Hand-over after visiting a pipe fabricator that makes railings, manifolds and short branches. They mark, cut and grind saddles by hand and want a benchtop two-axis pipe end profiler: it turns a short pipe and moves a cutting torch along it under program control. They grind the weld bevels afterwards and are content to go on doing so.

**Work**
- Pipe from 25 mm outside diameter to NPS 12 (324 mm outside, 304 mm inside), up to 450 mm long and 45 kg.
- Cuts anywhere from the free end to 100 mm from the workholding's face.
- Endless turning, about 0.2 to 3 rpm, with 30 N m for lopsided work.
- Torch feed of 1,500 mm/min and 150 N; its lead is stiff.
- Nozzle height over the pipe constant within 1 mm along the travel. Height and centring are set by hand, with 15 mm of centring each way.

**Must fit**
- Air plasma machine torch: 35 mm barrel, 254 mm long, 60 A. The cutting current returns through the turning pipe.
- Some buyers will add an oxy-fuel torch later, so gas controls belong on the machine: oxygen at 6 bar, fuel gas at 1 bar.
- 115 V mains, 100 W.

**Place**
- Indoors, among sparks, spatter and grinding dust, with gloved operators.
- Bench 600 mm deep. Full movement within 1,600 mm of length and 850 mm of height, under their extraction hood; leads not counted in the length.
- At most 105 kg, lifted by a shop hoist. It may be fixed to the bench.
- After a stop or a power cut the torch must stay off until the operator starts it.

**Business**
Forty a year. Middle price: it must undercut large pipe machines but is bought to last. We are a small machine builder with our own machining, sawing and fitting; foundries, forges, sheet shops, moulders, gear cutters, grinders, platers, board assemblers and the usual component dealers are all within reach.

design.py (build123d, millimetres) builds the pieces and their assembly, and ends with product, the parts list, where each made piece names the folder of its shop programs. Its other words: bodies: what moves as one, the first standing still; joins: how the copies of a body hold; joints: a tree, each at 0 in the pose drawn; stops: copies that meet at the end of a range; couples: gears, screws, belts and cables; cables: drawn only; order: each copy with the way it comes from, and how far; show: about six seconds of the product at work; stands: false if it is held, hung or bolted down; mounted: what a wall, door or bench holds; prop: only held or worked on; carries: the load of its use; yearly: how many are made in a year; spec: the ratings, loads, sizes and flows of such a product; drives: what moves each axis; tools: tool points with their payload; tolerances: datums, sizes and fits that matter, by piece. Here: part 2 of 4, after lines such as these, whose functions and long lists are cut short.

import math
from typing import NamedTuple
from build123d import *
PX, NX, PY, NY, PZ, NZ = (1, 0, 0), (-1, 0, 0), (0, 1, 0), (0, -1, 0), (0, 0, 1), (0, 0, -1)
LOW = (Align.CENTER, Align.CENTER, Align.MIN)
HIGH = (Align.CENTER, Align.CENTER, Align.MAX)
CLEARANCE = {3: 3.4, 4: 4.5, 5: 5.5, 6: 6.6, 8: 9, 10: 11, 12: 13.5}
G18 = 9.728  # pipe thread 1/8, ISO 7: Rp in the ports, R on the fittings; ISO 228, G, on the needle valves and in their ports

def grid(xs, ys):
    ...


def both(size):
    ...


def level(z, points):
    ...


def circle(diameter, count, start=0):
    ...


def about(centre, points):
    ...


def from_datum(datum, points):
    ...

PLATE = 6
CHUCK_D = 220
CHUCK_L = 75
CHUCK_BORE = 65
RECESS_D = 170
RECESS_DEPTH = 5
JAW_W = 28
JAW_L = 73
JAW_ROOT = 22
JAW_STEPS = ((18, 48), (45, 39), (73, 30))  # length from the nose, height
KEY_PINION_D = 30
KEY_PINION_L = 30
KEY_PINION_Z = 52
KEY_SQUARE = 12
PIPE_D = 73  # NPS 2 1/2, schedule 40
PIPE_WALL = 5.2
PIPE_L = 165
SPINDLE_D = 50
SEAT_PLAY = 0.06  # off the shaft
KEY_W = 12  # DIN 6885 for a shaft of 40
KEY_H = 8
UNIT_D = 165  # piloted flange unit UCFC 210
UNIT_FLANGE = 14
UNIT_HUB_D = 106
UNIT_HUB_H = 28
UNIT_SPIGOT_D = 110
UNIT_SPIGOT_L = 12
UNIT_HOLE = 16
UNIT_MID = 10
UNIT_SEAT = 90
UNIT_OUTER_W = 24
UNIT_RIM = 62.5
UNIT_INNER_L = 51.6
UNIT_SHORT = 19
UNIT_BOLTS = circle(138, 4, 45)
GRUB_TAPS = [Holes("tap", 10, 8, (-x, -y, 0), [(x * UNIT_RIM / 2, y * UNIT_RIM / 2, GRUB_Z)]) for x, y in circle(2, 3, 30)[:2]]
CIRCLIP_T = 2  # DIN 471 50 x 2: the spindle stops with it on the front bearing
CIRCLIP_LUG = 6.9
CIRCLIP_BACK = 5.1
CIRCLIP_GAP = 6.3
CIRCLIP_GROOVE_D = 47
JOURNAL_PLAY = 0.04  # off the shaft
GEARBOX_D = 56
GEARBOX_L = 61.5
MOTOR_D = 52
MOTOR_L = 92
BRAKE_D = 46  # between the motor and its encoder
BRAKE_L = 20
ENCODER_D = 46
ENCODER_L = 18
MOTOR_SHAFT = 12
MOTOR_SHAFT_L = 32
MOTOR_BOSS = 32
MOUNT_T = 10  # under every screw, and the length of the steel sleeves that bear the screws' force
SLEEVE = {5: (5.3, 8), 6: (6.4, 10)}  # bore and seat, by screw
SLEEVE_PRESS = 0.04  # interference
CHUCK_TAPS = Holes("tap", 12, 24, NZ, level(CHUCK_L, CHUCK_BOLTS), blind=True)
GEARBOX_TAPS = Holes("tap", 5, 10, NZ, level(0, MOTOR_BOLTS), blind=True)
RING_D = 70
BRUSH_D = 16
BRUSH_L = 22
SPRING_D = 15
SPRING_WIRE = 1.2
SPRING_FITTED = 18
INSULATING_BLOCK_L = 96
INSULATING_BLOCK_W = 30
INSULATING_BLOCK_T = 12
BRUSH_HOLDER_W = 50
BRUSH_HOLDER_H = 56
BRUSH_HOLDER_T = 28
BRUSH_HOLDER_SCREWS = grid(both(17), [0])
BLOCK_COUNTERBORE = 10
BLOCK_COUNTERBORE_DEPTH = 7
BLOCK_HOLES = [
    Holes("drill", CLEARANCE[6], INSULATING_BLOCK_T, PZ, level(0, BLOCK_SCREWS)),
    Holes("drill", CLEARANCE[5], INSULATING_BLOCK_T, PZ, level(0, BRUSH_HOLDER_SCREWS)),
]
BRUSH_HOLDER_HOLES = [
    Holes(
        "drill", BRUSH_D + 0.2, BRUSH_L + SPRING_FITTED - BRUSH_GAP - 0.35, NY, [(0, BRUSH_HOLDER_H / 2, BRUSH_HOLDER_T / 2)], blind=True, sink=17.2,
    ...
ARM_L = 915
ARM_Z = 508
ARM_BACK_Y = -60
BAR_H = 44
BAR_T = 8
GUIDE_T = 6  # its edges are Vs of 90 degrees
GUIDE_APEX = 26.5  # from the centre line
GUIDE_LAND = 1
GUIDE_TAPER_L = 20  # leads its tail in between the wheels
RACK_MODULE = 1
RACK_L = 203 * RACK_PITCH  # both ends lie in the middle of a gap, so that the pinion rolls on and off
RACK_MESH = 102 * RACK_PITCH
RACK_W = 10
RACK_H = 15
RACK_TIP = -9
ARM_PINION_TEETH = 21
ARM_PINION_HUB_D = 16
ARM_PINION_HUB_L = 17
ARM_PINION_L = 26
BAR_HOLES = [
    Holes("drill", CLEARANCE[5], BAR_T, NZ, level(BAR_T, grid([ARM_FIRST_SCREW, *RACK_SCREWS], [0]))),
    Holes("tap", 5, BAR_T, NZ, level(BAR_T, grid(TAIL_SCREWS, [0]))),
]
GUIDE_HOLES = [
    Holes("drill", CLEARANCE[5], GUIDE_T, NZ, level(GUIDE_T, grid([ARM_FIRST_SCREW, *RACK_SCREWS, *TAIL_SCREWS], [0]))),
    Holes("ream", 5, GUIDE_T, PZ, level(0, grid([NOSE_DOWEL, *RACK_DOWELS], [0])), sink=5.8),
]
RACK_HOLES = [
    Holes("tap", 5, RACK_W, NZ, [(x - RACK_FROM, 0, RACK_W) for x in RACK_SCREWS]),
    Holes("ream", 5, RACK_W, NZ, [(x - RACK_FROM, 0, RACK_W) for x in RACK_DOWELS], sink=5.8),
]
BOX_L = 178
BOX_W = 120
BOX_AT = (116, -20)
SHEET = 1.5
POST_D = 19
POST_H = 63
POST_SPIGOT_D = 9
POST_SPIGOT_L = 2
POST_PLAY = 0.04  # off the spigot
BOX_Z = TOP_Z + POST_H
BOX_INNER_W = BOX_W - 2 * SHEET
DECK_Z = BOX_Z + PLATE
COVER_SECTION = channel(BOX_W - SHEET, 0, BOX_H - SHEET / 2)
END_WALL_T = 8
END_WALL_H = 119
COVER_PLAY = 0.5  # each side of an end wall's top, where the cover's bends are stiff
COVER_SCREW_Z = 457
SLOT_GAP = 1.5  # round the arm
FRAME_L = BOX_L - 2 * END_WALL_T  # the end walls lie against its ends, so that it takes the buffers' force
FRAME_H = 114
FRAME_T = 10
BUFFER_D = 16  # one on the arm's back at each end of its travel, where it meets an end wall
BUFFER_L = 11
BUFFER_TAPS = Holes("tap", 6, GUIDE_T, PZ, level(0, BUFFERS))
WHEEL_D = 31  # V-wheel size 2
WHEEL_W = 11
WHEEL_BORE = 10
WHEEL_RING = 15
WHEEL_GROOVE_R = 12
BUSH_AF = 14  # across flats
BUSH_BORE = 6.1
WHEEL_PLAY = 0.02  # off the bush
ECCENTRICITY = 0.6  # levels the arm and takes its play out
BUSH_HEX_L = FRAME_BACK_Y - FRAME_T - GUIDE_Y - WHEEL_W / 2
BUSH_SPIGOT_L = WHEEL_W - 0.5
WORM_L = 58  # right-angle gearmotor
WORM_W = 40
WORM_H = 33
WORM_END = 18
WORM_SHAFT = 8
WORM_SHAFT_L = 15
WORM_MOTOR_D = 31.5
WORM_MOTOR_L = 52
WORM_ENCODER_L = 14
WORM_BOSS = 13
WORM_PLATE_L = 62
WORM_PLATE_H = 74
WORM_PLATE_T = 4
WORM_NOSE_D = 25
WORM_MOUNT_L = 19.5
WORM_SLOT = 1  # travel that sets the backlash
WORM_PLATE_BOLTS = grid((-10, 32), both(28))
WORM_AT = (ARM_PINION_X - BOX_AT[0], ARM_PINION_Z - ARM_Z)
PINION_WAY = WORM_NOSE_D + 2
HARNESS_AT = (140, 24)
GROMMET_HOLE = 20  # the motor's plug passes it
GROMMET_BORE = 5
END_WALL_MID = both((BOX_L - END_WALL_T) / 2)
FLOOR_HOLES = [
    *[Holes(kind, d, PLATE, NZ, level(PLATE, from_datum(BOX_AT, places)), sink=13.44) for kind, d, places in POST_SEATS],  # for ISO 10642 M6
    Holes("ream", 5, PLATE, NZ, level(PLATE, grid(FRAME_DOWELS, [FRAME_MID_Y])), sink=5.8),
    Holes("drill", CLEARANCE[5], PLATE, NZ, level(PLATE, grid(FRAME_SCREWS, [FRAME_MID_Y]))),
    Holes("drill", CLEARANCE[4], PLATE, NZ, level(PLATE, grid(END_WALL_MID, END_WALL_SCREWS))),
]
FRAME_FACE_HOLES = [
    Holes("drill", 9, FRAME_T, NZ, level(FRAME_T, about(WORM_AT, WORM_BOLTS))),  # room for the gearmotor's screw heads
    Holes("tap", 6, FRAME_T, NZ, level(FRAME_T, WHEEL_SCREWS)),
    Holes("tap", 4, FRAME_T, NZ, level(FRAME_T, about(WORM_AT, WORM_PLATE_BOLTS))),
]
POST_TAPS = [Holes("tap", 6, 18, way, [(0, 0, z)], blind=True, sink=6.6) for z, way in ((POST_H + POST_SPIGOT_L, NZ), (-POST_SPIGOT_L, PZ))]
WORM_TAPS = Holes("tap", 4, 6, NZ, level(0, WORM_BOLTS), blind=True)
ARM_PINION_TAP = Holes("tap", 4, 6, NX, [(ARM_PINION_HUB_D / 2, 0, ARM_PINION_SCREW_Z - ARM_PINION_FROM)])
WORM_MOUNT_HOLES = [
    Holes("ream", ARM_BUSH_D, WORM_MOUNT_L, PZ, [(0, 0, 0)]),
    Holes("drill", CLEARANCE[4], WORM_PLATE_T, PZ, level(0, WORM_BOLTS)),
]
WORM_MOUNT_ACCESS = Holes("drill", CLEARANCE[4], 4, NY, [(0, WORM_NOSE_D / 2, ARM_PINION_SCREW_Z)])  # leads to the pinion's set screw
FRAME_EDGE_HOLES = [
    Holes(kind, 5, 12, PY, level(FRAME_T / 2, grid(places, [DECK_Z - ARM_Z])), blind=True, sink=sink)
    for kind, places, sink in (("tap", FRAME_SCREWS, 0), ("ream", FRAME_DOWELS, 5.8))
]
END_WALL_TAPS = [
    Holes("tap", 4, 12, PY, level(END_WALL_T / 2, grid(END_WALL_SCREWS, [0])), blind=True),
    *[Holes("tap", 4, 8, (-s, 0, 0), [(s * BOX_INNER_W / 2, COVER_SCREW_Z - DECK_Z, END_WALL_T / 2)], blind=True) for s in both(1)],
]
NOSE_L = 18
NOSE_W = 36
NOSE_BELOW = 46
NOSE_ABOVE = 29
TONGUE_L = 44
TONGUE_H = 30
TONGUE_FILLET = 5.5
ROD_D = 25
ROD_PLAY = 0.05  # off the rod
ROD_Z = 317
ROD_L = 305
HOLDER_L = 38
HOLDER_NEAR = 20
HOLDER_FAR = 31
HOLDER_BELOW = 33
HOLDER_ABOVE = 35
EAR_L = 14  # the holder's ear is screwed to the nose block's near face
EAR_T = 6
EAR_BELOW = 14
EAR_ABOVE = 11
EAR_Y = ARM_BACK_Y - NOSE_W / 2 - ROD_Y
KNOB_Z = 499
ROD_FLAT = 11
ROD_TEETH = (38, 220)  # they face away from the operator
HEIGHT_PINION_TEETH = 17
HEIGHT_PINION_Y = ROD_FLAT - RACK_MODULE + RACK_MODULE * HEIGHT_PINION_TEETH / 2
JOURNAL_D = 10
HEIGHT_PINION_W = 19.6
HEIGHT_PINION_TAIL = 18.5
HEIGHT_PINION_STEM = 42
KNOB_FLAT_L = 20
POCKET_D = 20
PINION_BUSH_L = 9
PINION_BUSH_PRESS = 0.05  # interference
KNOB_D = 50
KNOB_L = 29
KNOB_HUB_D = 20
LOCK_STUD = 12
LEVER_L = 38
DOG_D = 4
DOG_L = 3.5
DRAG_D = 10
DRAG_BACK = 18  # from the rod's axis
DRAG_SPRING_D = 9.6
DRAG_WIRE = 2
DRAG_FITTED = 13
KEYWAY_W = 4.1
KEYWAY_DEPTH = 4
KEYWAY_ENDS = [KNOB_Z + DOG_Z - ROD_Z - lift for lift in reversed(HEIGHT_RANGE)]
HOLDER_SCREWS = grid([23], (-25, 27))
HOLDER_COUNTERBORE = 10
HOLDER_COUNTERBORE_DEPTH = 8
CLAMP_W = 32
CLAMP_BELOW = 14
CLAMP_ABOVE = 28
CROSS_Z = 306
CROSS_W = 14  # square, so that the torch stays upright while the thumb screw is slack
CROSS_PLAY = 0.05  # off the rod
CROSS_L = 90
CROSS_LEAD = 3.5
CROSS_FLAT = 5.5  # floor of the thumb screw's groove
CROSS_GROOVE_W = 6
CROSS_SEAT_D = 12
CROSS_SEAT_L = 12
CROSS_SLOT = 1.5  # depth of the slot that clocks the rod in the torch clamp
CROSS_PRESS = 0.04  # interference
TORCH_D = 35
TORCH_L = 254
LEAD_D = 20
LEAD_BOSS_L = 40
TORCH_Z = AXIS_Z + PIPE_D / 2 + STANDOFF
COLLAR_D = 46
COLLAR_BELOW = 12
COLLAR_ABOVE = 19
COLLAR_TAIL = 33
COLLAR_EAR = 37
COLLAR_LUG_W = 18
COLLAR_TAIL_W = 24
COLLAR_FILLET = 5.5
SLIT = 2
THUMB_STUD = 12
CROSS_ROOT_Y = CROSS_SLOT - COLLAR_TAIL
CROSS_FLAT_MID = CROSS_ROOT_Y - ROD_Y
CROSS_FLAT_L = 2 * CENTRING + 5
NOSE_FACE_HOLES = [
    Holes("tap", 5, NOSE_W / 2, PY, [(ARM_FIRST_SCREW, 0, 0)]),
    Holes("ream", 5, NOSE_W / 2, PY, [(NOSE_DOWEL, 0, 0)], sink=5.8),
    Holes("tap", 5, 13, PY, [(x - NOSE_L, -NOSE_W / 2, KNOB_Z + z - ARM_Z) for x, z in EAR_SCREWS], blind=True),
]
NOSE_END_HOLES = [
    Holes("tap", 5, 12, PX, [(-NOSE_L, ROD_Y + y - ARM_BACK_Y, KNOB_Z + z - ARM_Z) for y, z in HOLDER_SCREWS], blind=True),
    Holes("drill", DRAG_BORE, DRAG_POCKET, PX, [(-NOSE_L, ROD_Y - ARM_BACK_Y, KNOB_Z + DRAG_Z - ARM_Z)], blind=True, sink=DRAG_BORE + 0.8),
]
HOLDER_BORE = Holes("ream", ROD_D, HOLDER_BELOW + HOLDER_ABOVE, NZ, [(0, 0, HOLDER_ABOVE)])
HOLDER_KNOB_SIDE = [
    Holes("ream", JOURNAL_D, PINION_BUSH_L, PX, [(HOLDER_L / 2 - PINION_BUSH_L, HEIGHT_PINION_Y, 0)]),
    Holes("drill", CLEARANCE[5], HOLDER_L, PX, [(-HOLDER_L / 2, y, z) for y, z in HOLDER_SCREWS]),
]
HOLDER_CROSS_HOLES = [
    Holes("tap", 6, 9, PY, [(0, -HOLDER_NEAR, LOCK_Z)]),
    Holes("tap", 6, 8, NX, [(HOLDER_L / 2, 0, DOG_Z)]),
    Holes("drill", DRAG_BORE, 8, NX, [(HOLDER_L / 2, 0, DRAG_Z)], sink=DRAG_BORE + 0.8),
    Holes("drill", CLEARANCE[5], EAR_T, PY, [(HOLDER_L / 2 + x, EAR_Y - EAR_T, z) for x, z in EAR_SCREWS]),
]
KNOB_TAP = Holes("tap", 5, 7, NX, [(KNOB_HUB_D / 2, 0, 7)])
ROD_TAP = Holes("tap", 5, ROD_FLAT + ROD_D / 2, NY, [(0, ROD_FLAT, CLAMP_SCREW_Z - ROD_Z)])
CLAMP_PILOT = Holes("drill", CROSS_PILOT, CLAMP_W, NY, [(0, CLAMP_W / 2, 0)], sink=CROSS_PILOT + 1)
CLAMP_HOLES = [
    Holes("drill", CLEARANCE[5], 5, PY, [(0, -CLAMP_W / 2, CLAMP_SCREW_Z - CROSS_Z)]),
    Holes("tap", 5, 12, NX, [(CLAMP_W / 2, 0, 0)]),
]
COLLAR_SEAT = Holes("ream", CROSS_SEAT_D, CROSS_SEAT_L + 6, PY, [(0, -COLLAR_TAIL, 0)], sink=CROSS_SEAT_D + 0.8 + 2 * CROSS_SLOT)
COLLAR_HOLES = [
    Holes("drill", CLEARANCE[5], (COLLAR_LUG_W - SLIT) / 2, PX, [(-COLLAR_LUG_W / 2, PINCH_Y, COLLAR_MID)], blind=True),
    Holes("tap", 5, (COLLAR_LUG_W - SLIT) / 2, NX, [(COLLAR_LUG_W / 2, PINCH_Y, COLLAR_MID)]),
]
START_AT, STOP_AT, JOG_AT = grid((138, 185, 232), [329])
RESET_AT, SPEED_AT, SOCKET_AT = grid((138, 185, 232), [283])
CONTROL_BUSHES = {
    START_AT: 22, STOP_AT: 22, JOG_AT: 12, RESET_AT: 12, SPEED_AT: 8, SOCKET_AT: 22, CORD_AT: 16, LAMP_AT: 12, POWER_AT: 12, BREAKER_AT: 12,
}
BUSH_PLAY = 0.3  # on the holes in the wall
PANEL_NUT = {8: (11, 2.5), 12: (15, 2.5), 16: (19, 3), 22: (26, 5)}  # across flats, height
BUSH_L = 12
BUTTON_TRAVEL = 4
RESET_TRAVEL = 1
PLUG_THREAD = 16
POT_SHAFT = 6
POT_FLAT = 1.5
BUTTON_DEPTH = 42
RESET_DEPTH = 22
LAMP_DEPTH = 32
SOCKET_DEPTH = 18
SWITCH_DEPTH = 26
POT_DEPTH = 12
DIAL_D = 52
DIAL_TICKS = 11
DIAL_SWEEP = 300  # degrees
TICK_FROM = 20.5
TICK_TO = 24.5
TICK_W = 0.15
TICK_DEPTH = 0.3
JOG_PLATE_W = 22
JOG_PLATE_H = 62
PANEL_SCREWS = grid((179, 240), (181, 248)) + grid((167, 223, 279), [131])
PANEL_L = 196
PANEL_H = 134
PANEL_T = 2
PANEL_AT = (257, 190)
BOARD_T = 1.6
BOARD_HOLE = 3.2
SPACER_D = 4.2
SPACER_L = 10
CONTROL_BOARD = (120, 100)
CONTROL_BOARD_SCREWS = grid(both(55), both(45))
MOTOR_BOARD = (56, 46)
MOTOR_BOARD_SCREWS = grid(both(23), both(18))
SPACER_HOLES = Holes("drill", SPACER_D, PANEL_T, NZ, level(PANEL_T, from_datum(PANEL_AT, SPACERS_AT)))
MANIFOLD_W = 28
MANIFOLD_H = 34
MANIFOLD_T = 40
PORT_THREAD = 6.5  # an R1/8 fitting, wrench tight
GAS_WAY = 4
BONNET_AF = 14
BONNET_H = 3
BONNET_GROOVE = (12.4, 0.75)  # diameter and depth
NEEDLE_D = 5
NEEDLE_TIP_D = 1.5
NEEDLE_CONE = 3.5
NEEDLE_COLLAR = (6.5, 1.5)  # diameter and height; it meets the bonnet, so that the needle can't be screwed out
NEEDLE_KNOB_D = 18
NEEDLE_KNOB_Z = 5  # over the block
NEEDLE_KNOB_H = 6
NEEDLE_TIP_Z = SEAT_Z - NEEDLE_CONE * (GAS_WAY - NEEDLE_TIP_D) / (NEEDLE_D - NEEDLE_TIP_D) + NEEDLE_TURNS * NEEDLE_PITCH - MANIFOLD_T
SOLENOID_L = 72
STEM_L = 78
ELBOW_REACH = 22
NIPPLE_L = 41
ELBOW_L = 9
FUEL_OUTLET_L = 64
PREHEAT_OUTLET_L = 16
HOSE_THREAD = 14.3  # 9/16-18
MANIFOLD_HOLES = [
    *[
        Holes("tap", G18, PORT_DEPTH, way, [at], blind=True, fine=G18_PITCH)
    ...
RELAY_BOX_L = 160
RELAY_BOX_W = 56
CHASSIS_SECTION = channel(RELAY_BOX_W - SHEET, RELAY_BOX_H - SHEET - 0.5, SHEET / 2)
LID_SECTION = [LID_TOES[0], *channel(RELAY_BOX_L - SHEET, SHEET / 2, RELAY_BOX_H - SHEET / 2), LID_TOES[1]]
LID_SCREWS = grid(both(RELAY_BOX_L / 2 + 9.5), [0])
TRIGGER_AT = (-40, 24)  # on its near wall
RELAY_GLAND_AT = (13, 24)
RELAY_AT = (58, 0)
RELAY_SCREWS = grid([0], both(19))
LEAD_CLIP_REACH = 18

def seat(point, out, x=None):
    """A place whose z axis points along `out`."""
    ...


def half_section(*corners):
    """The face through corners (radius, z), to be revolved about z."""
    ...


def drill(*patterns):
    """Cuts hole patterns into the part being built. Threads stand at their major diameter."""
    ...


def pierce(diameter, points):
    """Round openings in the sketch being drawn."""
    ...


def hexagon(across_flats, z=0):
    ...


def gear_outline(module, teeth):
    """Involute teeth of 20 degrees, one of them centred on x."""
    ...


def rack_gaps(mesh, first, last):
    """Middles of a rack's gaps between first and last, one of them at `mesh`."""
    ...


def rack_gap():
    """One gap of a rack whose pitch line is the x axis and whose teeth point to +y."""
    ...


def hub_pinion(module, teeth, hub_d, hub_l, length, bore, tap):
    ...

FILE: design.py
def make_insulating_block():
    with BuildPart() as block:
        Box(INSULATING_BLOCK_L, INSULATING_BLOCK_W, INSULATING_BLOCK_T, align=LOW)
        drill(*BLOCK_HOLES)
        with Locations(*BRUSH_HOLDER_SCREWS):
            Cylinder(BLOCK_COUNTERBORE / 2, BLOCK_COUNTERBORE_DEPTH, align=LOW, mode=Mode.SUBTRACT)
    return block.part


def make_brush_holder():
    with BuildPart() as holder:
        Box(BRUSH_HOLDER_W, BRUSH_HOLDER_H, BRUSH_HOLDER_T, align=LOW)
        drill(*BRUSH_HOLDER_HOLES)
    return holder.part


def coil_spring(outside, wire, fitted):
    with BuildPart() as spring:
        Cylinder(outside / 2, fitted, align=LOW)
        Hole(outside / 2 - wire)
    return spring.part


def make_brush_spring():
    return coil_spring(SPRING_D, SPRING_WIRE, SPRING_FITTED)


# ---- Drive box
def make_post():
    with BuildPart() as post:
        Cylinder(POST_D / 2, POST_H, align=LOW)
        chamfer(post.edges().filter_by(GeomType.CIRCLE), 0.5)
        with Locations((0, 0, POST_H / 2)):
            Cylinder((POST_SPIGOT_D - POST_PLAY) / 2, POST_H + 2 * POST_SPIGOT_L)
        rims = post.edges().filter_by(GeomType.CIRCLE).sort_by(Axis.Z)
        chamfer([rims[0], rims[-1]], 0.3)
        drill(*POST_TAPS)
    return post.part


def make_drive_floor():
    with BuildPart() as floor:
        with BuildSketch():
            Rectangle(BOX_L, BOX_INNER_W)
            pierce(GROMMET_HOLE, from_datum(BOX_AT, [HARNESS_AT]))
        extrude(amount=PLATE)
        drill(*FLOOR_HOLES)
    return floor.part


def make_drive_frame():
    with BuildPart() as frame:
        with BuildSketch():
            with Locations((0, DECK_Z - ARM_Z)):
                Rectangle(FRAME_L, FRAME_H, align=(Align.CENTER, Align.MIN))
            pierce(PINION_WAY, [WORM_AT])
        extrude(amount=FRAME_T)
        drill(*FRAME_FACE_HOLES, *FRAME_EDGE_HOLES)
    return frame.part


def make_drive_end_wall():
    back, middle = ARM_BACK_Y - BOX_AT[1], ARM_Z - DECK_Z
    with BuildPart() as wall:
        with BuildSketch() as outline:
            Trapezoid(BOX_INNER_W, END_WALL_H, math.degrees(math.atan2(END_WALL_H, COVER_PLAY)), align=(Align.CENTER, Align.MIN))
            fillet(outline.vertices().group_by(Axis.Y)[-1], 2 * SHEET)
            with Locations((back + SLOT_GAP, middle)):  # close slot for the arm
                RectangleRounded(BOX_W, 2 * (GUIDE_APEX + SLOT_GAP), 1, align=(Align.MAX, Align.CENTER), mode=Mode.SUBTRACT)
            with Locations((back, middle + RACK_TIP + RACK_H / 2)):  # and for its rack
                RectangleRounded(2 * (RACK_W + 2 * SLOT_GAP), RACK_H + 2 * SLOT_GAP, 1, mode=Mode.SUBTRACT)
        extrude(amount=END_WALL_T)
        drill(*END_WALL_TAPS)
    return wall.part


def make_drive_cover():
    with BuildPart() as cover:
        with BuildSketch(Plane.YZ):
            with BuildLine():
                FilletPolyline(COVER_SECTION, radius=1.5 * SHEET)
            trace(line_width=SHEET)
        extrude(amount=BOX_L / 2, both=True)
        with BuildSketch(Plane.XZ):
            with Locations(*grid(END_WALL_MID, [COVER_SCREW_Z - BOX_Z])):
                Circle(CLEARANCE[4] / 2)
        extrude(amount=BOX_W, both=True, mode=Mode.SUBTRACT)
    return cover.part


def wheel_bush(offset):
    with BuildPart() as bush:
        Cylinder((WHEEL_BORE - WHEEL_PLAY) / 2, BUSH_HEX_L + BUSH_SPIGOT_L, align=LOW)
        chamfer(bush.edges().sort_by(Axis.Z)[-1], 0.4)
        extrude(hexagon(BUSH_AF), amount=BUSH_HEX_L)
        with Locations((offset, 0)):
            Hole(BUSH_BORE / 2)
    return bush.part


def make_plain_wheel_bush():
    return wheel_bush(0)


def make_eccentric_wheel_bush():
    return wheel_bush(ECCENTRICITY)


def make_arm_motor_mount():  # its nose carries the pinion, its slots set the backlash
    with BuildPart() as mount:
        with BuildSketch():
            with Locations((WORM_L / 2 - WORM_END, 0)):
                RectangleRounded(WORM_PLATE_L, WORM_PLATE_H, 4)
            with Locations(*WORM_PLATE_BOLTS):
                SlotCenterToCenter(WORM_SLOT, CLEARANCE[4], rotation=90, mode=Mode.SUBTRACT)
        extrude(amount=WORM_PLATE_T)
        Cylinder(WORM_NOSE_D / 2, WORM_MOUNT_L, align=LOW)
        drill(*WORM_MOUNT_HOLES, WORM_MOUNT_ACCESS)
    return mount.part


def make_arm_pinion():
    return hub_pinion(RACK_MODULE, ARM_PINION_TEETH, ARM_PINION_HUB_D, ARM_PINION_HUB_L, ARM_PINION_L, WORM_SHAFT, ARM_PINION_TAP)


# ---- Arm
def make_arm_bar():  # of steel like the guide and the rack, so that the arm stays straight as it warms
    with BuildPart() as bar:
        Box(ARM_L, BAR_H, BAR_T, align=(Align.MIN, Align.CENTER, Align.MIN))
        drill(*BAR_HOLES)
    return bar.part


def guide_outline():
    half = GUIDE_APEX - GUIDE_LAND / 2
    edge = [(0, half), (ARM_L - GUIDE_TAPER_L, half), (ARM_L, BAR_H / 2)]
    return Face(Wire.make_polygon([(x, -y) for x, y in edge] + edge[::-1]))


def make_v_guide():
    with BuildPart() as guide:
        Box(ARM_L, 2 * GUIDE_APEX - GUIDE_LAND, GUIDE_T, align=(Align.MIN, Align.CENTER, Align.MIN))
        chamfer(guide.edges().filter_by(Axis.X), (GUIDE_T - GUIDE_LAND) / 2)
        extrude(guide_outline(), amount=GUIDE_T, dir=PZ, mode=Mode.INTERSECT)
        drill(*GUIDE_HOLES, BUFFER_TAPS)
    return guide.part


def make_arm_rack():
    with BuildPart() as rack:
        with BuildSketch():
            with Locations((0, RACK_TIP)):
                Rectangle(RACK_L, RACK_H, align=Align.MIN)
            with Locations(*grid(rack_gaps(RACK_MESH, -1, RACK_L + 1), [RACK_TIP + RACK_MODULE])):
                add(rack_gap(), rotation=180, mode=Mode.SUBTRACT)
        extrude(amount=RACK_W)
        drill(*RACK_HOLES)
    return rack.part


def make_nose_block():
    with BuildPart() as block:
        with BuildSketch(Plane.XZ) as outline:
            with Locations((-NOSE_L, -NOSE_BELOW)):
                Rectangle(NOSE_L, NOSE_BELOW + NOSE_ABOVE, align=Align.MIN)
            Rectangle(TONGUE_L, TONGUE_H, align=(Align.MIN, Align.CENTER))
            fillet(outline.vertices().sort_by_distance((0, 0, 0))[:2], TONGUE_FILLET)
        extrude(amount=NOSE_W / 2, both=True)
        Box(TONGUE_L, NOSE_W, 2 * NOSE_BELOW, align=(Align.MIN, Align.MAX, Align.CENTER), mode=Mode.SUBTRACT)  # the arm's seat
        drill(*NOSE_FACE_HOLES, *NOSE_END_HOLES)
    return block.part


def make_rack_holder():
    with BuildPart() as holder:
        with Locations((0, -HOLDER_NEAR, -HOLDER_BELOW)):
            Box(HOLDER_L, HOLDER_NEAR + HOLDER_FAR, HOLDER_BELOW + HOLDER_ABOVE, align=(Align.CENTER, Align.MIN, Align.MIN))
        fillet(holder.edges().filter_by(Axis.Z).group_by(Axis.X)[0], 2)
        with Locations((HOLDER_L / 2, EAR_Y, -EAR_BELOW)):
            Box(EAR_L, EAR_T, EAR_BELOW + EAR_ABOVE, align=(Align.MIN, Align.MAX, Align.MIN))
        drill(HOLDER_BORE, *HOLDER_KNOB_SIDE, *HOLDER_CROSS_HOLES)
        with BuildSketch(Plane.YZ.offset(-HOLDER_L / 2)):
            with Locations((HEIGHT_PINION_Y, 0)):
                Circle(POCKET_D / 2)
        extrude(amount=HOLDER_L - PINION_BUSH_L, mode=Mode.SUBTRACT)
        with BuildSketch(Plane.YZ.offset(-HOLDER_L / 2)):
            with Locations(*HOLDER_SCREWS):
                Circle(HOLDER_COUNTERBORE / 2)
        extrude(amount=HOLDER_COUNTERBORE_DEPTH, mode=Mode.SUBTRACT)
    return holder.part


def make_drag_pad():  # its hollow face lies on the rack rod
    with BuildPart() as pad:
        Cylinder(DRAG_D / 2, DRAG_BACK, align=LOW)
        with Locations((0, 0, DRAG_BACK)):
            Cylinder((ROD_D - ROD_PLAY) / 2, ROD_D, rotation=(90, 0, 0), mode=Mode.SUBTRACT)
    return pad.part


def make_drag_spring():
    return coil_spring(DRAG_SPRING_D, DRAG_WIRE, DRAG_FITTED)


def make_height_pinion():
    with BuildPart() as pinion:
        with Locations((0, 0, -HEIGHT_PINION_TAIL)):
            Cylinder((JOURNAL_D - JOURNAL_PLAY) / 2, HEIGHT_PINION_TAIL + HEIGHT_PINION_STEM, align=LOW)
        chamfer(pinion.edges().filter_by(GeomType.CIRCLE), 0.5)
        extrude(gear_outline(RACK_MODULE, HEIGHT_PINION_TEETH), amount=HEIGHT_PINION_W / 2, both=True)
        with Locations((JOURNAL_D / 2 - 1, 0, HEIGHT_PINION_STEM)):  # flat for the knob's set screw
            Box(2, JOURNAL_D, KNOB_FLAT_L, align=(Align.MIN, Align.CENTER, Align.MAX), mode=Mode.SUBTRACT)
    return pinion.part


def make_pinion_bush():
    with BuildPart() as bush:
        Cylinder((POCKET_D + PINION_BUSH_PRESS) / 2, PINION_BUSH_L, align=LOW)
        Hole(JOURNAL_D / 2)
        chamfer(bush.edges().group_by(Axis.Z)[-1], 0.5)
    return bush.part


def make_rack_rod():
    with BuildPart() as rod:
        Cylinder((ROD_D - ROD_PLAY) / 2, ROD_L, align=LOW)
        chamfer(rod.edges().filter_by(GeomType.CIRCLE), 1)
        with Locations((0, ROD_FLAT, 0)):
            Box(ROD_D, ROD_D, ROD_L, align=(Align.CENTER, Align.MIN, Align.MIN), mode=Mode.SUBTRACT)
        with BuildSketch(Plane.ZY):
            with Locations(*grid(rack_gaps(KNOB_Z - ROD_Z, *ROD_TEETH), [ROD_FLAT - RACK_MODULE])):
                add(rack_gap())
        extrude(amount=ROD_D / 2, both=True, mode=Mode.SUBTRACT)
        with BuildSketch(Plane.YZ.offset(ROD_D / 2 - KEYWAY_DEPTH)):
            with Locations((0, sum(KEYWAY_ENDS) / 2)):
                SlotOverall(KEYWAY_ENDS[1] - KEYWAY_ENDS[0] + KEYWAY_W, KEYWAY_W, rotation=90)
        extrude(amount=KEYWAY_DEPTH, mode=Mode.SUBTRACT)
        drill(ROD_TAP)
    return rod.part


def make_rod_clamp():
    with BuildPart() as clamp:
        with BuildSketch(Plane.XY.offset(-CLAMP_BELOW)):
            RectangleRounded(CLAMP_W, CLAMP_W, 6)
        extrude(amount=CLAMP_BELOW + CLAMP_ABOVE)
        with Locations((0, 0, ROD_Z - CROSS_Z)):
            Cylinder(ROD_D / 2, CLAMP_ABOVE, align=LOW, mode=Mode.SUBTRACT)
        Box(CROSS_W, CLAMP_W, CROSS_W, mode=Mode.SUBTRACT)
        drill(CLAMP_PILOT, *CLAMP_HOLES)
    return clamp.part


def make_cross_rod():
    length, corner = CROSS_L - CROSS_SEAT_L, math.ceil(CROSS_W / math.sqrt(2))
    with BuildPart() as rod:
        Box(CROSS_W - CROSS_PLAY, CROSS_W - CROSS_PLAY, length, align=LOW)
        revolve(half_section((corner, length - CROSS_LEAD), (corner, length), (corner - CROSS_LEAD, length)), Axis.Z, mode=Mode.SUBTRACT)
        Cylinder((CROSS_SEAT_D + CROSS_PRESS) / 2, CROSS_SEAT_L, align=HIGH)  # pressed into the torch clamp
        chamfer(rod.edges().sort_by(Axis.Z)[0], 0.5)
        with BuildSketch(Plane.YZ.offset(CROSS_FLAT)):  # the thumb screw bears in this groove and meets its ends
            with Locations((0, CROSS_FLAT_MID)):
                SlotOverall(CROSS_FLAT_L, CROSS_GROOVE_W, rotation=90)
        extrude(amount=CROSS_W, mode=Mode.SUBTRACT)
    return rod.part


def make_torch_clamp():
    with BuildPart() as clamp:
        with BuildSketch(Plane.XY.offset(-COLLAR_BELOW)) as outline:
            Circle(COLLAR_D / 2)
            RectangleRounded(COLLAR_TAIL_W, COLLAR_TAIL, 1.5, align=(Align.CENTER, Align.MAX))
            RectangleRounded(COLLAR_LUG_W, COLLAR_EAR, 1.5, align=(Align.CENTER, Align.MIN))
            fillet([v for v in outline.vertices() if 1 < abs(v.Y) < COLLAR_D / 2], COLLAR_FILLET)
            pierce(TORCH_D, [(0, 0)])
            Rectangle(SLIT, COLLAR_EAR, align=(Align.CENTER, Align.MIN), mode=Mode.SUBTRACT)
        extrude(amount=COLLAR_BELOW + COLLAR_ABOVE)
        with Locations((0, CROSS_ROOT_Y)):
            Box(COLLAR_TAIL_W, CROSS_SLOT, CROSS_W, align=(Align.CENTER, Align.MAX, Align.CENTER), mode=Mode.SUBTRACT)
        drill(COLLAR_SEAT, *COLLAR_HOLES)
    return clamp.part


# ---- Gas set, relay box and controls
def make_manifold_block():
    with BuildPart() as block:
        with BuildSketch():
            RectangleRounded(MANIFOLD_W, MANIFOLD_H, 3)
        extrude(amount=MANIFOLD_T)
        drill(*MANIFOLD_HOLES)
    return block.part


def make_relay_chassis():
    with BuildPart() as chassis:
        with BuildSketch(Plane.YZ):
            with BuildLine():
                FilletPolyline(CHASSIS_SECTION, radius=1.5 * SHEET)
            trace(line_width=SHEET)
        extrude(amount=RELAY_BOX_L / 2 - 2 * SHEET, both=True)
        with BuildSketch(Plane.XZ):
            with Locations(TRIGGER_AT):
                Circle((22 + BUSH_PLAY) / 2)
            with Locations(RELAY_GLAND_AT):
                Circle((16 + BUSH_PLAY) / 2)
        extrude(amount=RELAY_BOX_W, mode=Mode.SUBTRACT)
        with Locations(*about(RELAY_AT, RELAY_SCREWS)):
            Hole(CLEARANCE[4] / 2)
    return chassis.part


def make_relay_lid():
    with BuildPart() as lid:
        with BuildSketch(Plane.XZ):
            with BuildLine():
                FilletPolyline(LID_SECTION, radius=1.5 * SHEET)
            trace(line_width=SHEET)
        extrude(amount=RELAY_BOX_W / 2, both=True)
        with Locations(*LID_SCREWS):
            Hole(CLEARANCE[4] / 2)
    return lid.part


def make_speed_dial():
    with BuildPart() as dial:
        with BuildSketch():
            Circle(DIAL_D / 2)
            pierce(CONTROL_BUSHES[SPEED_AT] + BUSH_PLAY, [(0, 0)])
        extrude(amount=SHEET)
        with BuildSketch(Plane.XY.offset(SHEET)):
            with PolarLocations((TICK_FROM + TICK_TO) / 2, DIAL_TICKS, 90 - DIAL_SWEEP / 2, DIAL_SWEEP, endpoint=True):
                Rectangle(TICK_TO - TICK_FROM, TICK_W)
        extrude(amount=-TICK_DEPTH, mode=Mode.SUBTRACT)
    return dial.part


def make_jog_plate():
    with BuildPart() as plate:
        with BuildSketch():
            RectangleRounded(JOG_PLATE_W, JOG_PLATE_H, 1.5)
            pierce(CONTROL_BUSHES[JOG_AT] + BUSH_PLAY, [(0, 0)])
        extrude(amount=SHEET)
    return plate.part


def make_board_panel():
    with BuildPart() as panel:
        with BuildSketch():
            RectangleRounded(PANEL_L, PANEL_H, 4)
            pierce(CLEARANCE[4], from_datum(PANEL_AT, PANEL_SCREWS))
        extrude(amount=PANEL_T)
        drill(SPACER_HOLES)
    return panel.part


def bare_board(size, screws):
    with BuildPart() as board:
        with BuildSketch():
            Rectangle(*size)
            pierce(BOARD_HOLE, screws)
        extrude(amount=BOARD_T)
    return board.part


def make_control_board():
    return bare_board(CONTROL_BOARD, CONTROL_BOARD_SCREWS)

def make_motor_board():
    return bare_board(MOTOR_BOARD, MOTOR_BOARD_SCREWS)


# ---- Standard parts
CAP_HEAD = {3: (5.5, 2.5), 4: (7, 3), 5: (8.5, 4), 6: (10, 5), 8: (13, 6), 12: (18, 10)}  # ISO 4762: head, key
BUTTON_HEAD = {3: (5.7, 2), 4: (7.6, 2.5), 5: (9.5, 3), 6: (10.5, 4), 8: (14, 5), 10: (17.5, 6)}  # ISO 7380: head, key
NUT = {4: (7, 3.2), 8: (13, 6.8), 10: (16, 8.4), 12: (18, 10.8)}  # ISO 4032: across flats, height
GLAND = {12: (15, 22, 7)}  # nylon cable gland: across flats, height, bore when open
LOCK_WASHER = (4.3, 8, 0.5)  # DIN 6798 A, pressed flat
WASHER = {5: (5.3, 10, 1), 6: (6.4, 12, 1.6), 12: (13, 24, 2.5)}  # ISO 7089: bore, outside, thickness


def shank(d, length):
    tip = min(0.12 * d, 0.6)
    return half_section((0, 0), (d / 2, 0), (d / 2, tip - length), (d / 2 - tip, -length), (0, -length))


def make_cap_screw(d, length):
    head, key = CAP_HEAD[d]
    with BuildPart() as screw:
        Cylinder(head / 2, d, align=LOW)
        chamfer(screw.edges().sort_by(Axis.Z)[-1], 0.1 * d)
        revolve(shank(d, length), Axis.Z)
        extrude(hexagon(key, d), amount=-0.55 * d, mode=Mode.SUBTRACT)
    return screw.part


def make_button_screw(d, length):
    (head, key), height = BUTTON_HEAD[d], 0.55 * d
    with BuildPart() as screw:
        with BuildSketch(Plane.XZ):
            with BuildLine():
                rim = Polyline((0.24 * head, height), (0, height), (0, 0), (head / 2, 0), (head / 2, 0.15 * height))
                ThreePointArc(rim @ 1, (0.4 * head, 0.65 * height), rim @ 0)
            make_face()
        revolve(axis=Axis.Z)
        revolve(shank(d, length), Axis.Z)
        extrude(hexagon(key, height), amount=-0.6 * height, mode=Mode.SUBTRACT)
    return screw.part


def make_countersunk_screw(d, length):
    with BuildPart() as screw:
        Cone(d / 2, 1.12 * d, 0.62 * d, align=HIGH)
        revolve(shank(d, length), Axis.Z)
        extrude(hexagon(BUTTON_HEAD[d][1]), amount=-0.44 * d, mode=Mode.SUBTRACT)
    return screw.part


def make_set_screw(d, length):
    with BuildPart() as screw:
        revolve(shank(d, length), Axis.Z)
        extrude(hexagon(d / 2), amount=-0.39 * length, mode=Mode.SUBTRACT)
    return screw.part


def make_dog_screw():
    with BuildPart() as screw:
        revolve(shank(6, 9.5 - DOG_L), Axis.Z)
        Cylinder(DOG_D / 2, 10, align=HIGH)
        extrude(hexagon(3), amount=-3, mode=Mode.SUBTRACT)
    return screw.part


def hexagon_nut(d, across_flats, height):
    corner, edge = across_flats * 0.58, across_flats * 0.05
    with BuildPart() as nut:
        revolve(
            half_section(
                (d / 2, 0), (across_flats * 0.49, 0), (corner, edge), (corner, height - edge), (across_flats * 0.49, height), (d / 2, height),
            ),
            Axis.Z,
        )
        extrude(hexagon(across_flats), amount=height, mode=Mode.INTERSECT)
    return nut.part


def make_nut(d):
    return hexagon_nut(d, *NUT[d])


def make_lock_nut(d):
    across_flats, height = NUT[d]
    with BuildPart() as nut:
        add(make_nut(d))
        with Locations((0, 0, height)):
            Cone(0.47 * across_flats, 0.4 * across_flats, 0.3 * d, align=LOW)
        Hole(d / 2)
    return nut.part


def make_panel_nut(d):
    return hexagon_nut(d, *PANEL_NUT[d])


def make_washer(bore, outside, thickness):
    with BuildPart() as washer:
        Cylinder(outside / 2, thickness, align=LOW)
        Hole(bore / 2)
    return washer.part


def make_limiter_sleeve(bore, hole):
    return make_washer(bore, hole + SLEEVE_PRESS, MOUNT_T)


def make_lock_washer(bore, outside, thickness):
    with BuildPart() as washer:
        with BuildSketch():
            Circle(outside / 2)
            pierce(bore, [(0, 0)])
            with PolarLocations(outside / 2, 12):
                Rectangle((outside - bore) / 2, thickness, mode=Mode.SUBTRACT)
        extrude(amount=thickness)
    return washer.part


def make_dowel():
    with BuildPart() as dowel:
        Cylinder(2.5, 16, align=LOW)
        chamfer(dowel.edges().filter_by(GeomType.CIRCLE), 0.5)
    return dowel.part


def make_circlip():
    inner, ear = CIRCLIP_GROOVE_D / 2, CIRCLIP_GAP / 2 + 2.5
    with BuildPart() as ring:
        with BuildSketch():
            with Locations((0, 0.2 * CIRCLIP_BACK)):
                Circle(inner + 0.8 * CIRCLIP_BACK)
            Rectangle(2 * ear + 5, inner + CIRCLIP_LUG, align=(Align.CENTER, Align.MAX))
            Circle(inner + CIRCLIP_LUG, mode=Mode.INTERSECT)
            Circle(inner, mode=Mode.SUBTRACT)
            Rectangle(CIRCLIP_GAP, SPINDLE_D, align=(Align.CENTER, Align.MAX), mode=Mode.SUBTRACT)
            pierce(2.5, grid(both(ear), [-inner - CIRCLIP_LUG / 2]))
        extrude(amount=CIRCLIP_T)
    return ring.part


def make_sintered_bush(bore, outside, length, flange_d=0, flange_t=0):
    with BuildPart() as bush:
        Cylinder(outside / 2, length - flange_t, align=HIGH)
        if flange_t:
            Cylinder(flange_d / 2, flange_t, align=LOW)
        Hole(bore / 2)
        rims = bush.edges().filter_by(GeomType.CIRCLE).group_by(Axis.Z)
        chamfer(rims[0] + rims[-1], (outside - bore) / 10)
    return bush.part


def make_inner_gland(d):
    across_flats, height, bore = GLAND[d]
    with BuildPart() as gland:
        with Locations((0, 0, 5.5)):
            Cylinder(0.56 * across_flats, height - 5.5, align=LOW)
        fillet(gland.edges().sort_by(Axis.Z)[-1], 3.5)
        extrude(hexagon(across_flats), amount=3.5)
        Cylinder(d / 2, 16)
        Hole(bore / 2)
    return gland.part


def make_key(length):
    with BuildPart() as key:
        with BuildSketch():
            SlotOverall(length, KEY_W)
        extrude(amount=KEY_H)
        chamfer(key.edges().filter_by(Plane.XY), 0.5)
    return key.part


def make_board_spacer():
    with BuildPart() as spacer:
        Cylinder(SPACER_D / 2, SPACER_L, align=LOW)
        Hole(1.5)
    return spacer.part


def make_grommet():
    with BuildPart() as grommet:
        Cylinder(GROMMET_HOLE / 2 + 1.5, 2, align=LOW)
        Cylinder(GROMMET_HOLE / 2, PLATE, align=HIGH)
        with Locations((0, 0, -PLATE)):
            Cone(GROMMET_HOLE / 2 - 0.5, GROMMET_HOLE / 2 + 0.7, 3, align=HIGH)
        Hole(GROMMET_BORE / 2)
        fillet(grommet.edges().group_by(Axis.Z)[-1], 1)
    return grommet.part


# ---- Bought units: chuck axis
def make_chuck_body():
    with BuildPart() as body:
        Cylinder(CHUCK_D / 2, CHUCK_L, align=LOW)
        Hole(CHUCK_BORE / 2)
        chamfer(body.edges().filter_by(GeomType.CIRCLE), 1.5)
        with Locations((0, 0, CHUCK_L)):
            Cylinder(RECESS_D / 2, RECESS_DEPTH, align=HIGH, mode=Mode.SUBTRACT)
            Cone(RECESS_D / 2, RECESS_D / 2 + 1, 1, align=HIGH, mode=Mode.SUBTRACT)
        with PolarLocations(CHUCK_D / 2, 3):  # the jaws' slots, each with a pair of tongues
            for depth, width in ((0, JAW_W), (JAW_ROOT / 3, JAW_W - 8), (JAW_ROOT * 2 / 3, JAW_W)):
                with Locations((0, 0, depth)):
                    Box(CHUCK_D - 10, width, JAW_ROOT / 3, align=LOW, mode=Mode.SUBTRACT)
        with PolarLocations(CHUCK_D / 2 - 1 - KEY_PINION_L, 3, 60):
            with Locations(seat((0, 0, KEY_PINION_Z), PX)):
                Cylinder(KEY_PINION_D / 2, KEY_PINION_L + 1, align=LOW, mode=Mode.SUBTRACT)
        drill(CHUCK_TAPS)
    return body.part


def make_chuck_jaw():
    with BuildPart() as jaw:
        with BuildSketch(Plane.XZ):
            with Locations((0, JAW_ROOT)):
                for length, height in JAW_STEPS:
                    Rectangle(length, JAW_ROOT + height, align=(Align.MIN, Align.MAX))
        extrude(amount=JAW_W / 2, both=True)
        chamfer(jaw.edges().filter_by(Axis.Z).group_by(Axis.X)[0], 10)
        with Locations(*[(JAW_L / 2, y, JAW_ROOT / 2) for y in both(JAW_W / 2)]):
            Box(JAW_L, 8, JAW_ROOT / 3, mode=Mode.SUBTRACT)
        for (inner, _), (outer, height) in zip(JAW_STEPS, JAW_STEPS[1:]):  # the top jaw's two screws
            with BuildSketch(Plane.XY.offset(-height)):
                with Locations(((inner + outer) / 2, 0)):
                    Circle(9)
                    Circle(8, mode=Mode.SUBTRACT)
                    RegularPolygon(4, 6, major_radius=False)
            extrude(amount=6, mode=Mode.SUBTRACT)
    return jaw.part


def make_chuck_key_pinion():
    with BuildPart() as pinion:
        Cylinder(KEY_PINION_D / 2 - 0.02, KEY_PINION_L, align=HIGH)
        chamfer(pinion.edges().sort_by(Axis.Z)[-1], 2)
        Box(KEY_SQUARE, KEY_SQUARE, 16, align=HIGH, mode=Mode.SUBTRACT)
    return pinion.part


def make_pipe():
    with BuildPart() as pipe:
        Cylinder(PIPE_D / 2, PIPE_L, align=HIGH)
        Hole(PIPE_D / 2 - PIPE_WALL)
    return pipe.part


def make_bearing_housing():
    with BuildPart() as housing:
        Cylinder(UNIT_D / 2, UNIT_FLANGE, align=LOW)
        fillet(housing.edges().sort_by(Axis.Z)[-1], 1.5)
        Cylinder((UNIT_SPIGOT_D - SEAT_PLAY) / 2, UNIT_SPIGOT_L, align=HIGH)
        chamfer(housing.edges().sort_by(Axis.Z)[0], 1)
        with Locations((0, 0, UNIT_FLANGE)):
            Cone(UNIT_HUB_D / 2, 0.47 * UNIT_HUB_D, UNIT_HUB_H - UNIT_FLANGE, align=LOW)
        with Locations(seat((0, 0, (UNIT_FLANGE + UNIT_HUB_H) / 2 + 1), PY)):  # grease nipple
            Cylinder(3.5, UNIT_HUB_D / 2 + 4, align=LOW)
            Cylinder(2.2, UNIT_HUB_D / 2 + 8, align=LOW)
        with Locations((0, 0, UNIT_MID)):
            Sphere(UNIT_SEAT / 2 + 0.05, mode=Mode.SUBTRACT)
        Hole(0.48 * UNIT_SEAT)
        with Locations(*UNIT_BOLTS):
            Hole(UNIT_HOLE / 2)
    return housing.part


def make_bearing_outer_ring():
    with BuildPart() as ring:
        with Locations((0, 0, UNIT_MID)):
            Sphere(UNIT_SEAT / 2)
            Cylinder(UNIT_SEAT, UNIT_OUTER_W, mode=Mode.INTERSECT)
            Hole(UNIT_RIM / 2 + 0.05)
            with Locations(*[(0, 0, z) for z in both(UNIT_OUTER_W / 2)]):  # the seals lie a little deep
                Cylinder(0.2 * UNIT_RIM + 0.3 * UNIT_SEAT, 2.4, mode=Mode.SUBTRACT)
    return ring.part


def make_bearing_inner_ring():
    with BuildPart() as ring:
        with Locations((0, 0, UNIT_MID - UNIT_SHORT)):
            Cylinder(UNIT_RIM / 2, UNIT_INNER_L, align=LOW)
        chamfer(ring.edges().filter_by(GeomType.CIRCLE), 0.6)
        Hole(SPINDLE_D / 2)
        drill(*GRUB_TAPS)
    return ring.part


def make_chuck_gearbox():
    with BuildPart() as gearbox:
        Cylinder(GEARBOX_D / 2, GEARBOX_L, align=HIGH)
        chamfer(gearbox.edges().filter_by(GeomType.CIRCLE), 0.4)
        Cylinder(MOTOR_BOSS / 2, 4, align=LOW)
        Cylinder(MOTOR_SHAFT / 2 + 0.05, 40, mode=Mode.SUBTRACT)
        drill(GEARBOX_TAPS)
    return gearbox.part


def motor_can(diameter, length):
    with BuildPart() as can:
        Cylinder(diameter / 2, length, align=LOW)
        fillet(can.edges().sort_by(Axis.Z)[-1], 1.5)
    return can.part


def make_chuck_motor():
    return motor_can(MOTOR_D, MOTOR_L)


def make_chuck_brake():
    return motor_can(BRAKE_D, BRAKE_L)


def encoder_cap(diameter, length):
    with BuildPart() as cap:
        Cylinder(diameter / 2, length, align=LOW)
        fillet(cap.edges().sort_by(Axis.Z)[-1], 2)
        with Locations((diameter / 2, 0, length / 2)):  # keyed plug: two motor leads, 5 V, ground, A and B; the chuck's has two more for its brake
            Box(10, 16, 8)
    return cap.part


def make_chuck_encoder():
    return encoder_cap(ENCODER_D, ENCODER_L)


def flatted_shaft(diameter, length, flat_length):
    with BuildPart() as shaft:
        with Locations((0, 0, length)):
            Cylinder(diameter / 2, length + 20, align=HIGH)
        chamfer(shaft.edges().sort_by(Axis.Z)[-1], 0.4)
        with Locations((diameter / 2 - 1, 0, length)):
            Box(2, diameter, flat_length, align=(Align.MIN, Align.CENTER, Align.MAX), mode=Mode.SUBTRACT)
    return shaft.part


def make_chuck_motor_shaft():
    return flatted_shaft(MOTOR_SHAFT, MOTOR_SHAFT_L, 25)


def make_ground_brush():
    with BuildPart() as brush:
        Cylinder(BRUSH_D / 2, BRUSH_L + 2, align=LOW)
        with Locations((0, 0, BRUSH_L + RING_D / 2)):
            Cylinder(RING_D / 2, 2 * BRUSH_D, rotation=(0, 90, 0), mode=Mode.SUBTRACT)
    return brush.part


def make_cable_lug(stud, thickness, barrel):
    with BuildPart() as lug:
        with BuildSketch():
            Circle(stud + 0.25)
            Rectangle(3 * stud, 0.8 * barrel, align=(Align.MIN, Align.CENTER))
            pierce(stud + 0.4, [(0, 0)])
        extrude(amount=thickness)
        with Locations(seat((2 * stud, 0, barrel / 2 + 0.1), PX)):
            Cylinder(barrel / 2, 2 * stud, align=LOW)
    return lug.part


# ---- Bought units: arm and torch
def make_v_wheel():
    depth = WHEEL_D / 2 - WHEEL_GROOVE_R
    with BuildPart() as wheel:
        Cylinder(WHEEL_D / 2, WHEEL_W - 1)
        Hole(WHEEL_RING / 2 + 0.03)
        revolve(half_section((WHEEL_GROOVE_R, 0), (WHEEL_D / 2 + 1, depth + 1), (WHEEL_D / 2 + 1, -depth - 1)), Axis.Z, mode=Mode.SUBTRACT)
    return wheel.part


def make_v_wheel_inner_ring():
    with BuildPart() as ring:
        Cylinder(WHEEL_RING / 2, WHEEL_W)
        Hole(WHEEL_BORE / 2)
        chamfer(ring.edges().filter_by(GeomType.CIRCLE).sort_by(SortBy.RADIUS)[:2], 0.4)
    return ring.part


def make_buffer():
    with BuildPart() as buffer:
        with Locations((0, 0, BUFFER_L / 2)):
            Cylinder(BUFFER_D / 2, BUFFER_L - 1)
        Hole(SLEEVE[6][1] / 2)
    return buffer.part


def make_arm_gearbox():
    with BuildPart() as gearbox:
        with Locations((WORM_L / 2 - WORM_END, 0)):
            Box(WORM_L, WORM_W, WORM_H, align=HIGH)
        fillet(gearbox.edges().filter_by(Axis.Z), 3)
        Cylinder(WORM_BOSS / 2, 1, align=LOW)
        Cylinder(WORM_SHAFT / 2 + 0.05, 40, mode=Mode.SUBTRACT)
        drill(WORM_TAPS)
    return gearbox.part


def make_arm_motor():
    return motor_can(WORM_MOTOR_D, WORM_MOTOR_L)


def make_arm_encoder():
    return encoder_cap(WORM_MOTOR_D - 3.5, WORM_ENCODER_L)


def make_arm_motor_shaft():
    return flatted_shaft(WORM_SHAFT, WORM_SHAFT_L, 12)


def make_height_knob():
    with BuildPart() as knob:
        with BuildSketch(Plane.XY.offset(KNOB_L)) as star:
            Circle(KNOB_D / 2)
            with PolarLocations(KNOB_D / 2 + 4, 8):
                Circle(8, mode=Mode.SUBTRACT)
            fillet([v for v in star.vertices() if math.hypot(v.X, v.Y) > KNOB_D / 2 - 0.1], 2)
        extrude(amount=-15)
        Cylinder(KNOB_HUB_D / 2, KNOB_L + 1, align=LOW)
        Cylinder(JOURNAL_D / 2, 22, align=LOW, mode=Mode.SUBTRACT)
        drill(KNOB_TAP)
    return knob.part


def make_lock_lever():
    with BuildPart() as lever:
        for x, z, width, height in ((0, 11, 8.5, 7), (0.3 * LEVER_L, 13, 7.5, 6), (0.65 * LEVER_L, 17, 8.5, 6), (LEVER_L, 20, 9, 5.5)):
            with BuildSketch(Plane((x, 0, z), x_dir=PY, z_dir=PX)):
                Ellipse(width / 2, height / 2)
        loft()
        with Locations((0, 0, 3)):
            Cone(7, 6, 14, align=LOW)
        Cylinder(5, 3, align=LOW)
        revolve(shank(6, LOCK_STUD), Axis.Z)
    return lever.part


def make_thumb_screw():
    with BuildPart() as screw:
        with BuildSketch(Plane.XY.offset(7.5)):
            Circle(10)
            pierce(1, circle(20, 30))
        extrude(amount=4)
        Cylinder(5, 7.5, align=LOW)
        revolve(shank(5, THUMB_STUD), Axis.Z)
    return screw.part


def make_torch_nozzle():
    with BuildPart() as nozzle:
        revolve(half_section((0.6, 0), (3, 0), (6, 6), (10, 9), (11, 18), (9, 20), (0.6, 20)), Axis.Z)
    return nozzle.part


def make_torch_barrel():
    with BuildPart() as barrel:
        with Locations((0, 0, 20)):
            Cylinder(TORCH_D / 2, TORCH_L - 70, align=LOW)
        chamfer(barrel.edges().sort_by(Axis.Z)[0], 1)
    return barrel.part


def make_torch_cap():
    with BuildPart() as cap:
        with Locations((0, 0, TORCH_L)):
            Cylinder(TORCH_D / 2, 50, align=HIGH)
        fillet(cap.edges().sort_by(Axis.Z)[-1], 3)
        with Locations(seat((0, 0, ARM_Z - TORCH_Z), PX)):  # the lead leaves behind the arm
            Cylinder(LEAD_D / 2 + 2, LEAD_BOSS_L, align=LOW)
    return cap.part


def make_lead_clip():
    outside = LEAD_D / 2 + 2
    with BuildPart() as clip:
        with BuildSketch(Plane.YZ):
            with Locations((LEAD_CLIP_REACH, outside + 0.5)):
                Circle(outside)
            with Locations((-8, 0)):
                Rectangle(LEAD_CLIP_REACH + 8, 2, align=Align.MIN)
            pierce(LEAD_D + 0.6, [(LEAD_CLIP_REACH, outside + 0.5)])
        extrude(amount=7.5, both=True)
        Hole(3.2)
    return clip.part


# ---- Bought units: gas fittings. Elbows turn toward x; the taper thread below z = 0 is drawn parallel
def elbow_fitting(length, reach, stem_d, mouth_d, mouth_from):
    with BuildPart() as fitting:
        Cylinder(G18 / 2, PORT_THREAD, align=HIGH)
        extrude(hexagon(13), amount=min(6, length - 7.5))
        Cylinder(stem_d / 2, length, align=LOW)
        with Locations((0, 0, length)):
            Box(15, 15, 15)
        with BuildSketch(Plane.YZ.offset(mouth_from)):
            with Locations((0, length)):
                RegularPolygon(mouth_d / 2 + 0.5, 6, major_radius=False)
        extrude(amount=6)
        with Locations(seat((0, 0, length), PX)):
            Cylinder(mouth_d / 2, reach, align=LOW)
            with Locations((0, 0, reach)):
                Cone(GAS_WAY / 2, mouth_d / 2 - 2, 4, align=HIGH, mode=Mode.SUBTRACT)  # seat for a 9/16-18 hose nipple
                Cylinder(GAS_WAY / 2, reach + 3, align=HIGH, mode=Mode.SUBTRACT)
        with Locations((0, 0, length + 3)):
            Cylinder(GAS_WAY / 2 + 0.25, length + PORT_THREAD + 3, align=HIGH, mode=Mode.SUBTRACT)
    return fitting.part


def make_solenoid_valve():
    return elbow_fitting(SOLENOID_L, ELBOW_REACH, 12, HOSE_THREAD, 8)


def make_fuel_inlet():
    return elbow_fitting(STEM_L, ELBOW_REACH, 8, HOSE_THREAD, 8)


def make_fuel_outlet():
    return elbow_fitting(ELBOW_L, FUEL_OUTLET_L, 10, HOSE_THREAD, 40)


def make_solenoid_coil():
    with BuildPart() as coil:
        with BuildSketch(Plane.XY.offset(8)):
            with Locations((3, 0)):
                RectangleRounded(24, 34, 10)
            pierce(12, [(0, 0)])
        extrude(amount=34)
    return coil.part


def make_solenoid_yoke():
    with BuildPart() as yoke:
        with BuildSketch(Plane.YZ.offset(-8)):
            with Locations((0, 25)):
                RectangleRounded(44, 38, 4)
                Rectangle(34, 34, mode=Mode.SUBTRACT)
        extrude(amount=21)
        Hole(6)
    return yoke.part


def make_oxygen_nipple():
    with BuildPart() as nipple:
        revolve(
            half_section(
                (0, -PORT_THREAD), (G18 / 2, -PORT_THREAD), (G18 / 2, 0), (6, 0), (6, 24), (4, 24), (4, 29), (4.8, 29), (3.8, 35), (4.8, 35),
                (3.5, NIPPLE_L), (0, NIPPLE_L),
            ),
            Axis.Z,
        )
        extrude(hexagon(14), amount=6)
        extrude(hexagon(17, 11), amount=12)  # hose nut
        Hole(GAS_WAY / 2)
    return nipple.part


def make_preheat_outlet():
    with BuildPart() as outlet:
        Cylinder(G18 / 2, PORT_THREAD, align=HIGH)
        Cylinder(HOSE_THREAD / 2, PREHEAT_OUTLET_L, align=LOW)
        extrude(hexagon(15), amount=5)
        Hole(GAS_WAY / 2)
        with Locations((0, 0, PREHEAT_OUTLET_L)):
            Cone(GAS_WAY / 2, HOSE_THREAD / 2 - 2, 4, align=HIGH, mode=Mode.SUBTRACT)  # seat for a 9/16-18 hose nipple
    return outlet.part


def make_valve_bonnet():  # its hexagon seats on the block, which sets the needle's height over its seat
    with BuildPart() as bonnet:
        Cylinder(G18 / 2, PORT_THREAD, align=HIGH)
        extrude(hexagon(BONNET_AF), amount=BONNET_H)
        with BuildSketch():
            Circle(BONNET_GROOVE[0] / 2)
            pierce(G18, [(0, 0)])
        extrude(amount=BONNET_GROOVE[1], mode=Mode.SUBTRACT)
        Hole(NEEDLE_D / 2)
    return bonnet.part


def make_o_ring(bore, cord):
    with BuildPart() as ring:
        Torus((bore + cord) / 2, cord / 2)
    return ring.part


def make_valve_needle():
    with BuildPart() as needle:
        with BuildSketch(Plane.XY.offset(NEEDLE_KNOB_Z)):
            Circle(NEEDLE_KNOB_D / 2)
            pierce(1, circle(NEEDLE_KNOB_D, 24))
        extrude(amount=NEEDLE_KNOB_H)
        revolve(
            half_section(
                (0, NEEDLE_TIP_Z), (NEEDLE_TIP_D / 2, NEEDLE_TIP_Z), (NEEDLE_D / 2, NEEDLE_TIP_Z + NEEDLE_CONE), (NEEDLE_D / 2, NEEDLE_KNOB_Z),
                (0, NEEDLE_KNOB_Z),
            ),
            Axis.Z,
        )
        with Locations((0, 0, -PORT_THREAD)):
            Cylinder(NEEDLE_COLLAR[0] / 2, NEEDLE_COLLAR[1], align=HIGH)
    return needle.part


def make_port_plug():
    with BuildPart() as plug:
        Cylinder(G18 / 2, PORT_THREAD, align=HIGH)
        extrude(hexagon(5), amount=-3, mode=Mode.SUBTRACT)
    return plug.part


# ---- Bought units: controls. z = 0 is the wall's outer face
def front_mounted(bush, depth, bezel_d, bezel_h, bore=0, bore_depth=0, play=0.05):
    """A device that is pushed through the wall from outside and held by a nut inside."""
    with BuildPart() as device:
        Cylinder(bezel_d / 2, bezel_h, align=LOW)
        chamfer(device.edges().sort_by(Axis.Z)[-1], 0.8)
        Cylinder(bush / 2, BUSH_L, align=HIGH)
        Cylinder(bush / 2 - 1, depth, align=HIGH)
        if bore:
            with Locations((0, 0, bezel_h)):
                Cylinder(bore / 2 + play, bore_depth, align=HIGH, mode=Mode.SUBTRACT)
    return device.part


def rear_mounted(bush, length, width, depth, bore):
    """A device whose case lies inside the wall and whose bush takes a nut outside."""
    with BuildPart() as device:
        with BuildSketch(Plane.XY.offset(-PLATE)):
            RectangleRounded(width, length, 3)
        extrude(amount=-depth)
        with Locations((0, 0, -PLATE)):
            Cylinder(bush / 2, BUSH_L, align=LOW)
            Cylinder(bore / 2 + 0.05, BUSH_L, align=LOW, mode=Mode.SUBTRACT)
    return device.part


def make_stop_switch():
    return front_mounted(22, BUTTON_DEPTH, 29.5, 7, 16, 15)


def make_stop_button():
    with BuildPart() as head:
        with Locations((0, 0, 7 + BUTTON_TRAVEL)):
            Cylinder(16, 9, align=LOW)
        fillet(head.edges().sort_by(Axis.Z)[-1], 5)
        with Locations((0, 0, BUTTON_TRAVEL - 8)):
            Cylinder(8, 15, align=LOW)
    return head.part


def make_start_switch():
    return front_mounted(22, BUTTON_DEPTH, 29.5, 9, 18, 15)


def make_start_button():
    with BuildPart() as button:
        with Locations((0, 0, BUTTON_TRAVEL - 6)):
            Cylinder(9, 15, align=LOW)
        fillet(button.edges().sort_by(Axis.Z)[-1], 1.5)
    return button.part


def make_reset_switch():
    return front_mounted(12, RESET_DEPTH, 17, 3, 9, 3 + RESET_TRAVEL)


def make_pilot_lamp():
    return front_mounted(12, LAMP_DEPTH, 17, 3, 9, 3)


def make_dome():
    """The reset switch's button, and the pilot lamp's lens."""
    with BuildPart() as dome:
        Cylinder(4.5, 8, align=LOW)
        fillet(dome.edges().sort_by(Axis.Z)[-1], 2.5)
    return dome.part


def make_jog_switch():
    return rear_mounted(12, 26, 26, SWITCH_DEPTH, 7)


def make_power_switch():
    return rear_mounted(12, 29, 19, SWITCH_DEPTH, 7)


def make_breaker():
    return rear_mounted(12, 28, 14, SWITCH_DEPTH, 7)


def make_switch_lever(length):
    with BuildPart() as lever:
        Sphere(3.5)
        Cone(1.6, 3, length, align=LOW)
        fillet(lever.edges().sort_by(Axis.Z)[-1], 2)
    return lever.part


def make_breaker_button():
    with BuildPart() as button:
        with Locations((0, 0, -PLATE)):
            Cylinder(3.5, BUSH_L + 9, align=LOW)
        fillet(button.edges().sort_by(Axis.Z)[-1], 1)
    return button.part


def make_potentiometer():
    return rear_mounted(8, 24, 24, POT_DEPTH, 6)


def make_potentiometer_shaft():
    with BuildPart() as shaft:
        with Locations((0, 0, -PLATE)):
            Cylinder(POT_SHAFT / 2, 24, align=LOW)
        with Locations((POT_FLAT, 0, 8)):
            Box(POT_SHAFT, POT_SHAFT, 10, align=(Align.MIN, Align.CENTER, Align.MIN), mode=Mode.SUBTRACT)
    return shaft.part


def make_speed_knob():
    with BuildPart() as knob:
        revolve(
            half_section((8, 3), (19, 3), (19, 4.5), (13, 10), (12, 20), (0, 20), (0, 18), (POT_SHAFT / 2, 18), (POT_SHAFT / 2, 8), (8, 8)), Axis.Z,
        )
        with Locations((POT_FLAT, 0, 8)):
            Box(POT_SHAFT / 2, POT_SHAFT, 10, align=(Align.MIN, Align.CENTER, Align.MIN))
        with Locations(*level(10, circle(29, 8))):
            Cylinder(3.5, 12, align=LOW, mode=Mode.SUBTRACT)
    return knob.part


def make_speed_knob_cap():
    with BuildPart() as cap:
        with Locations((0, 0, 20)):
            Cone(8, 7, 1, align=LOW)
    return cap.part


def make_round_socket():
    return front_mounted(22, SOCKET_DEPTH, 28, 8, PLUG_THREAD, 12, play=0)
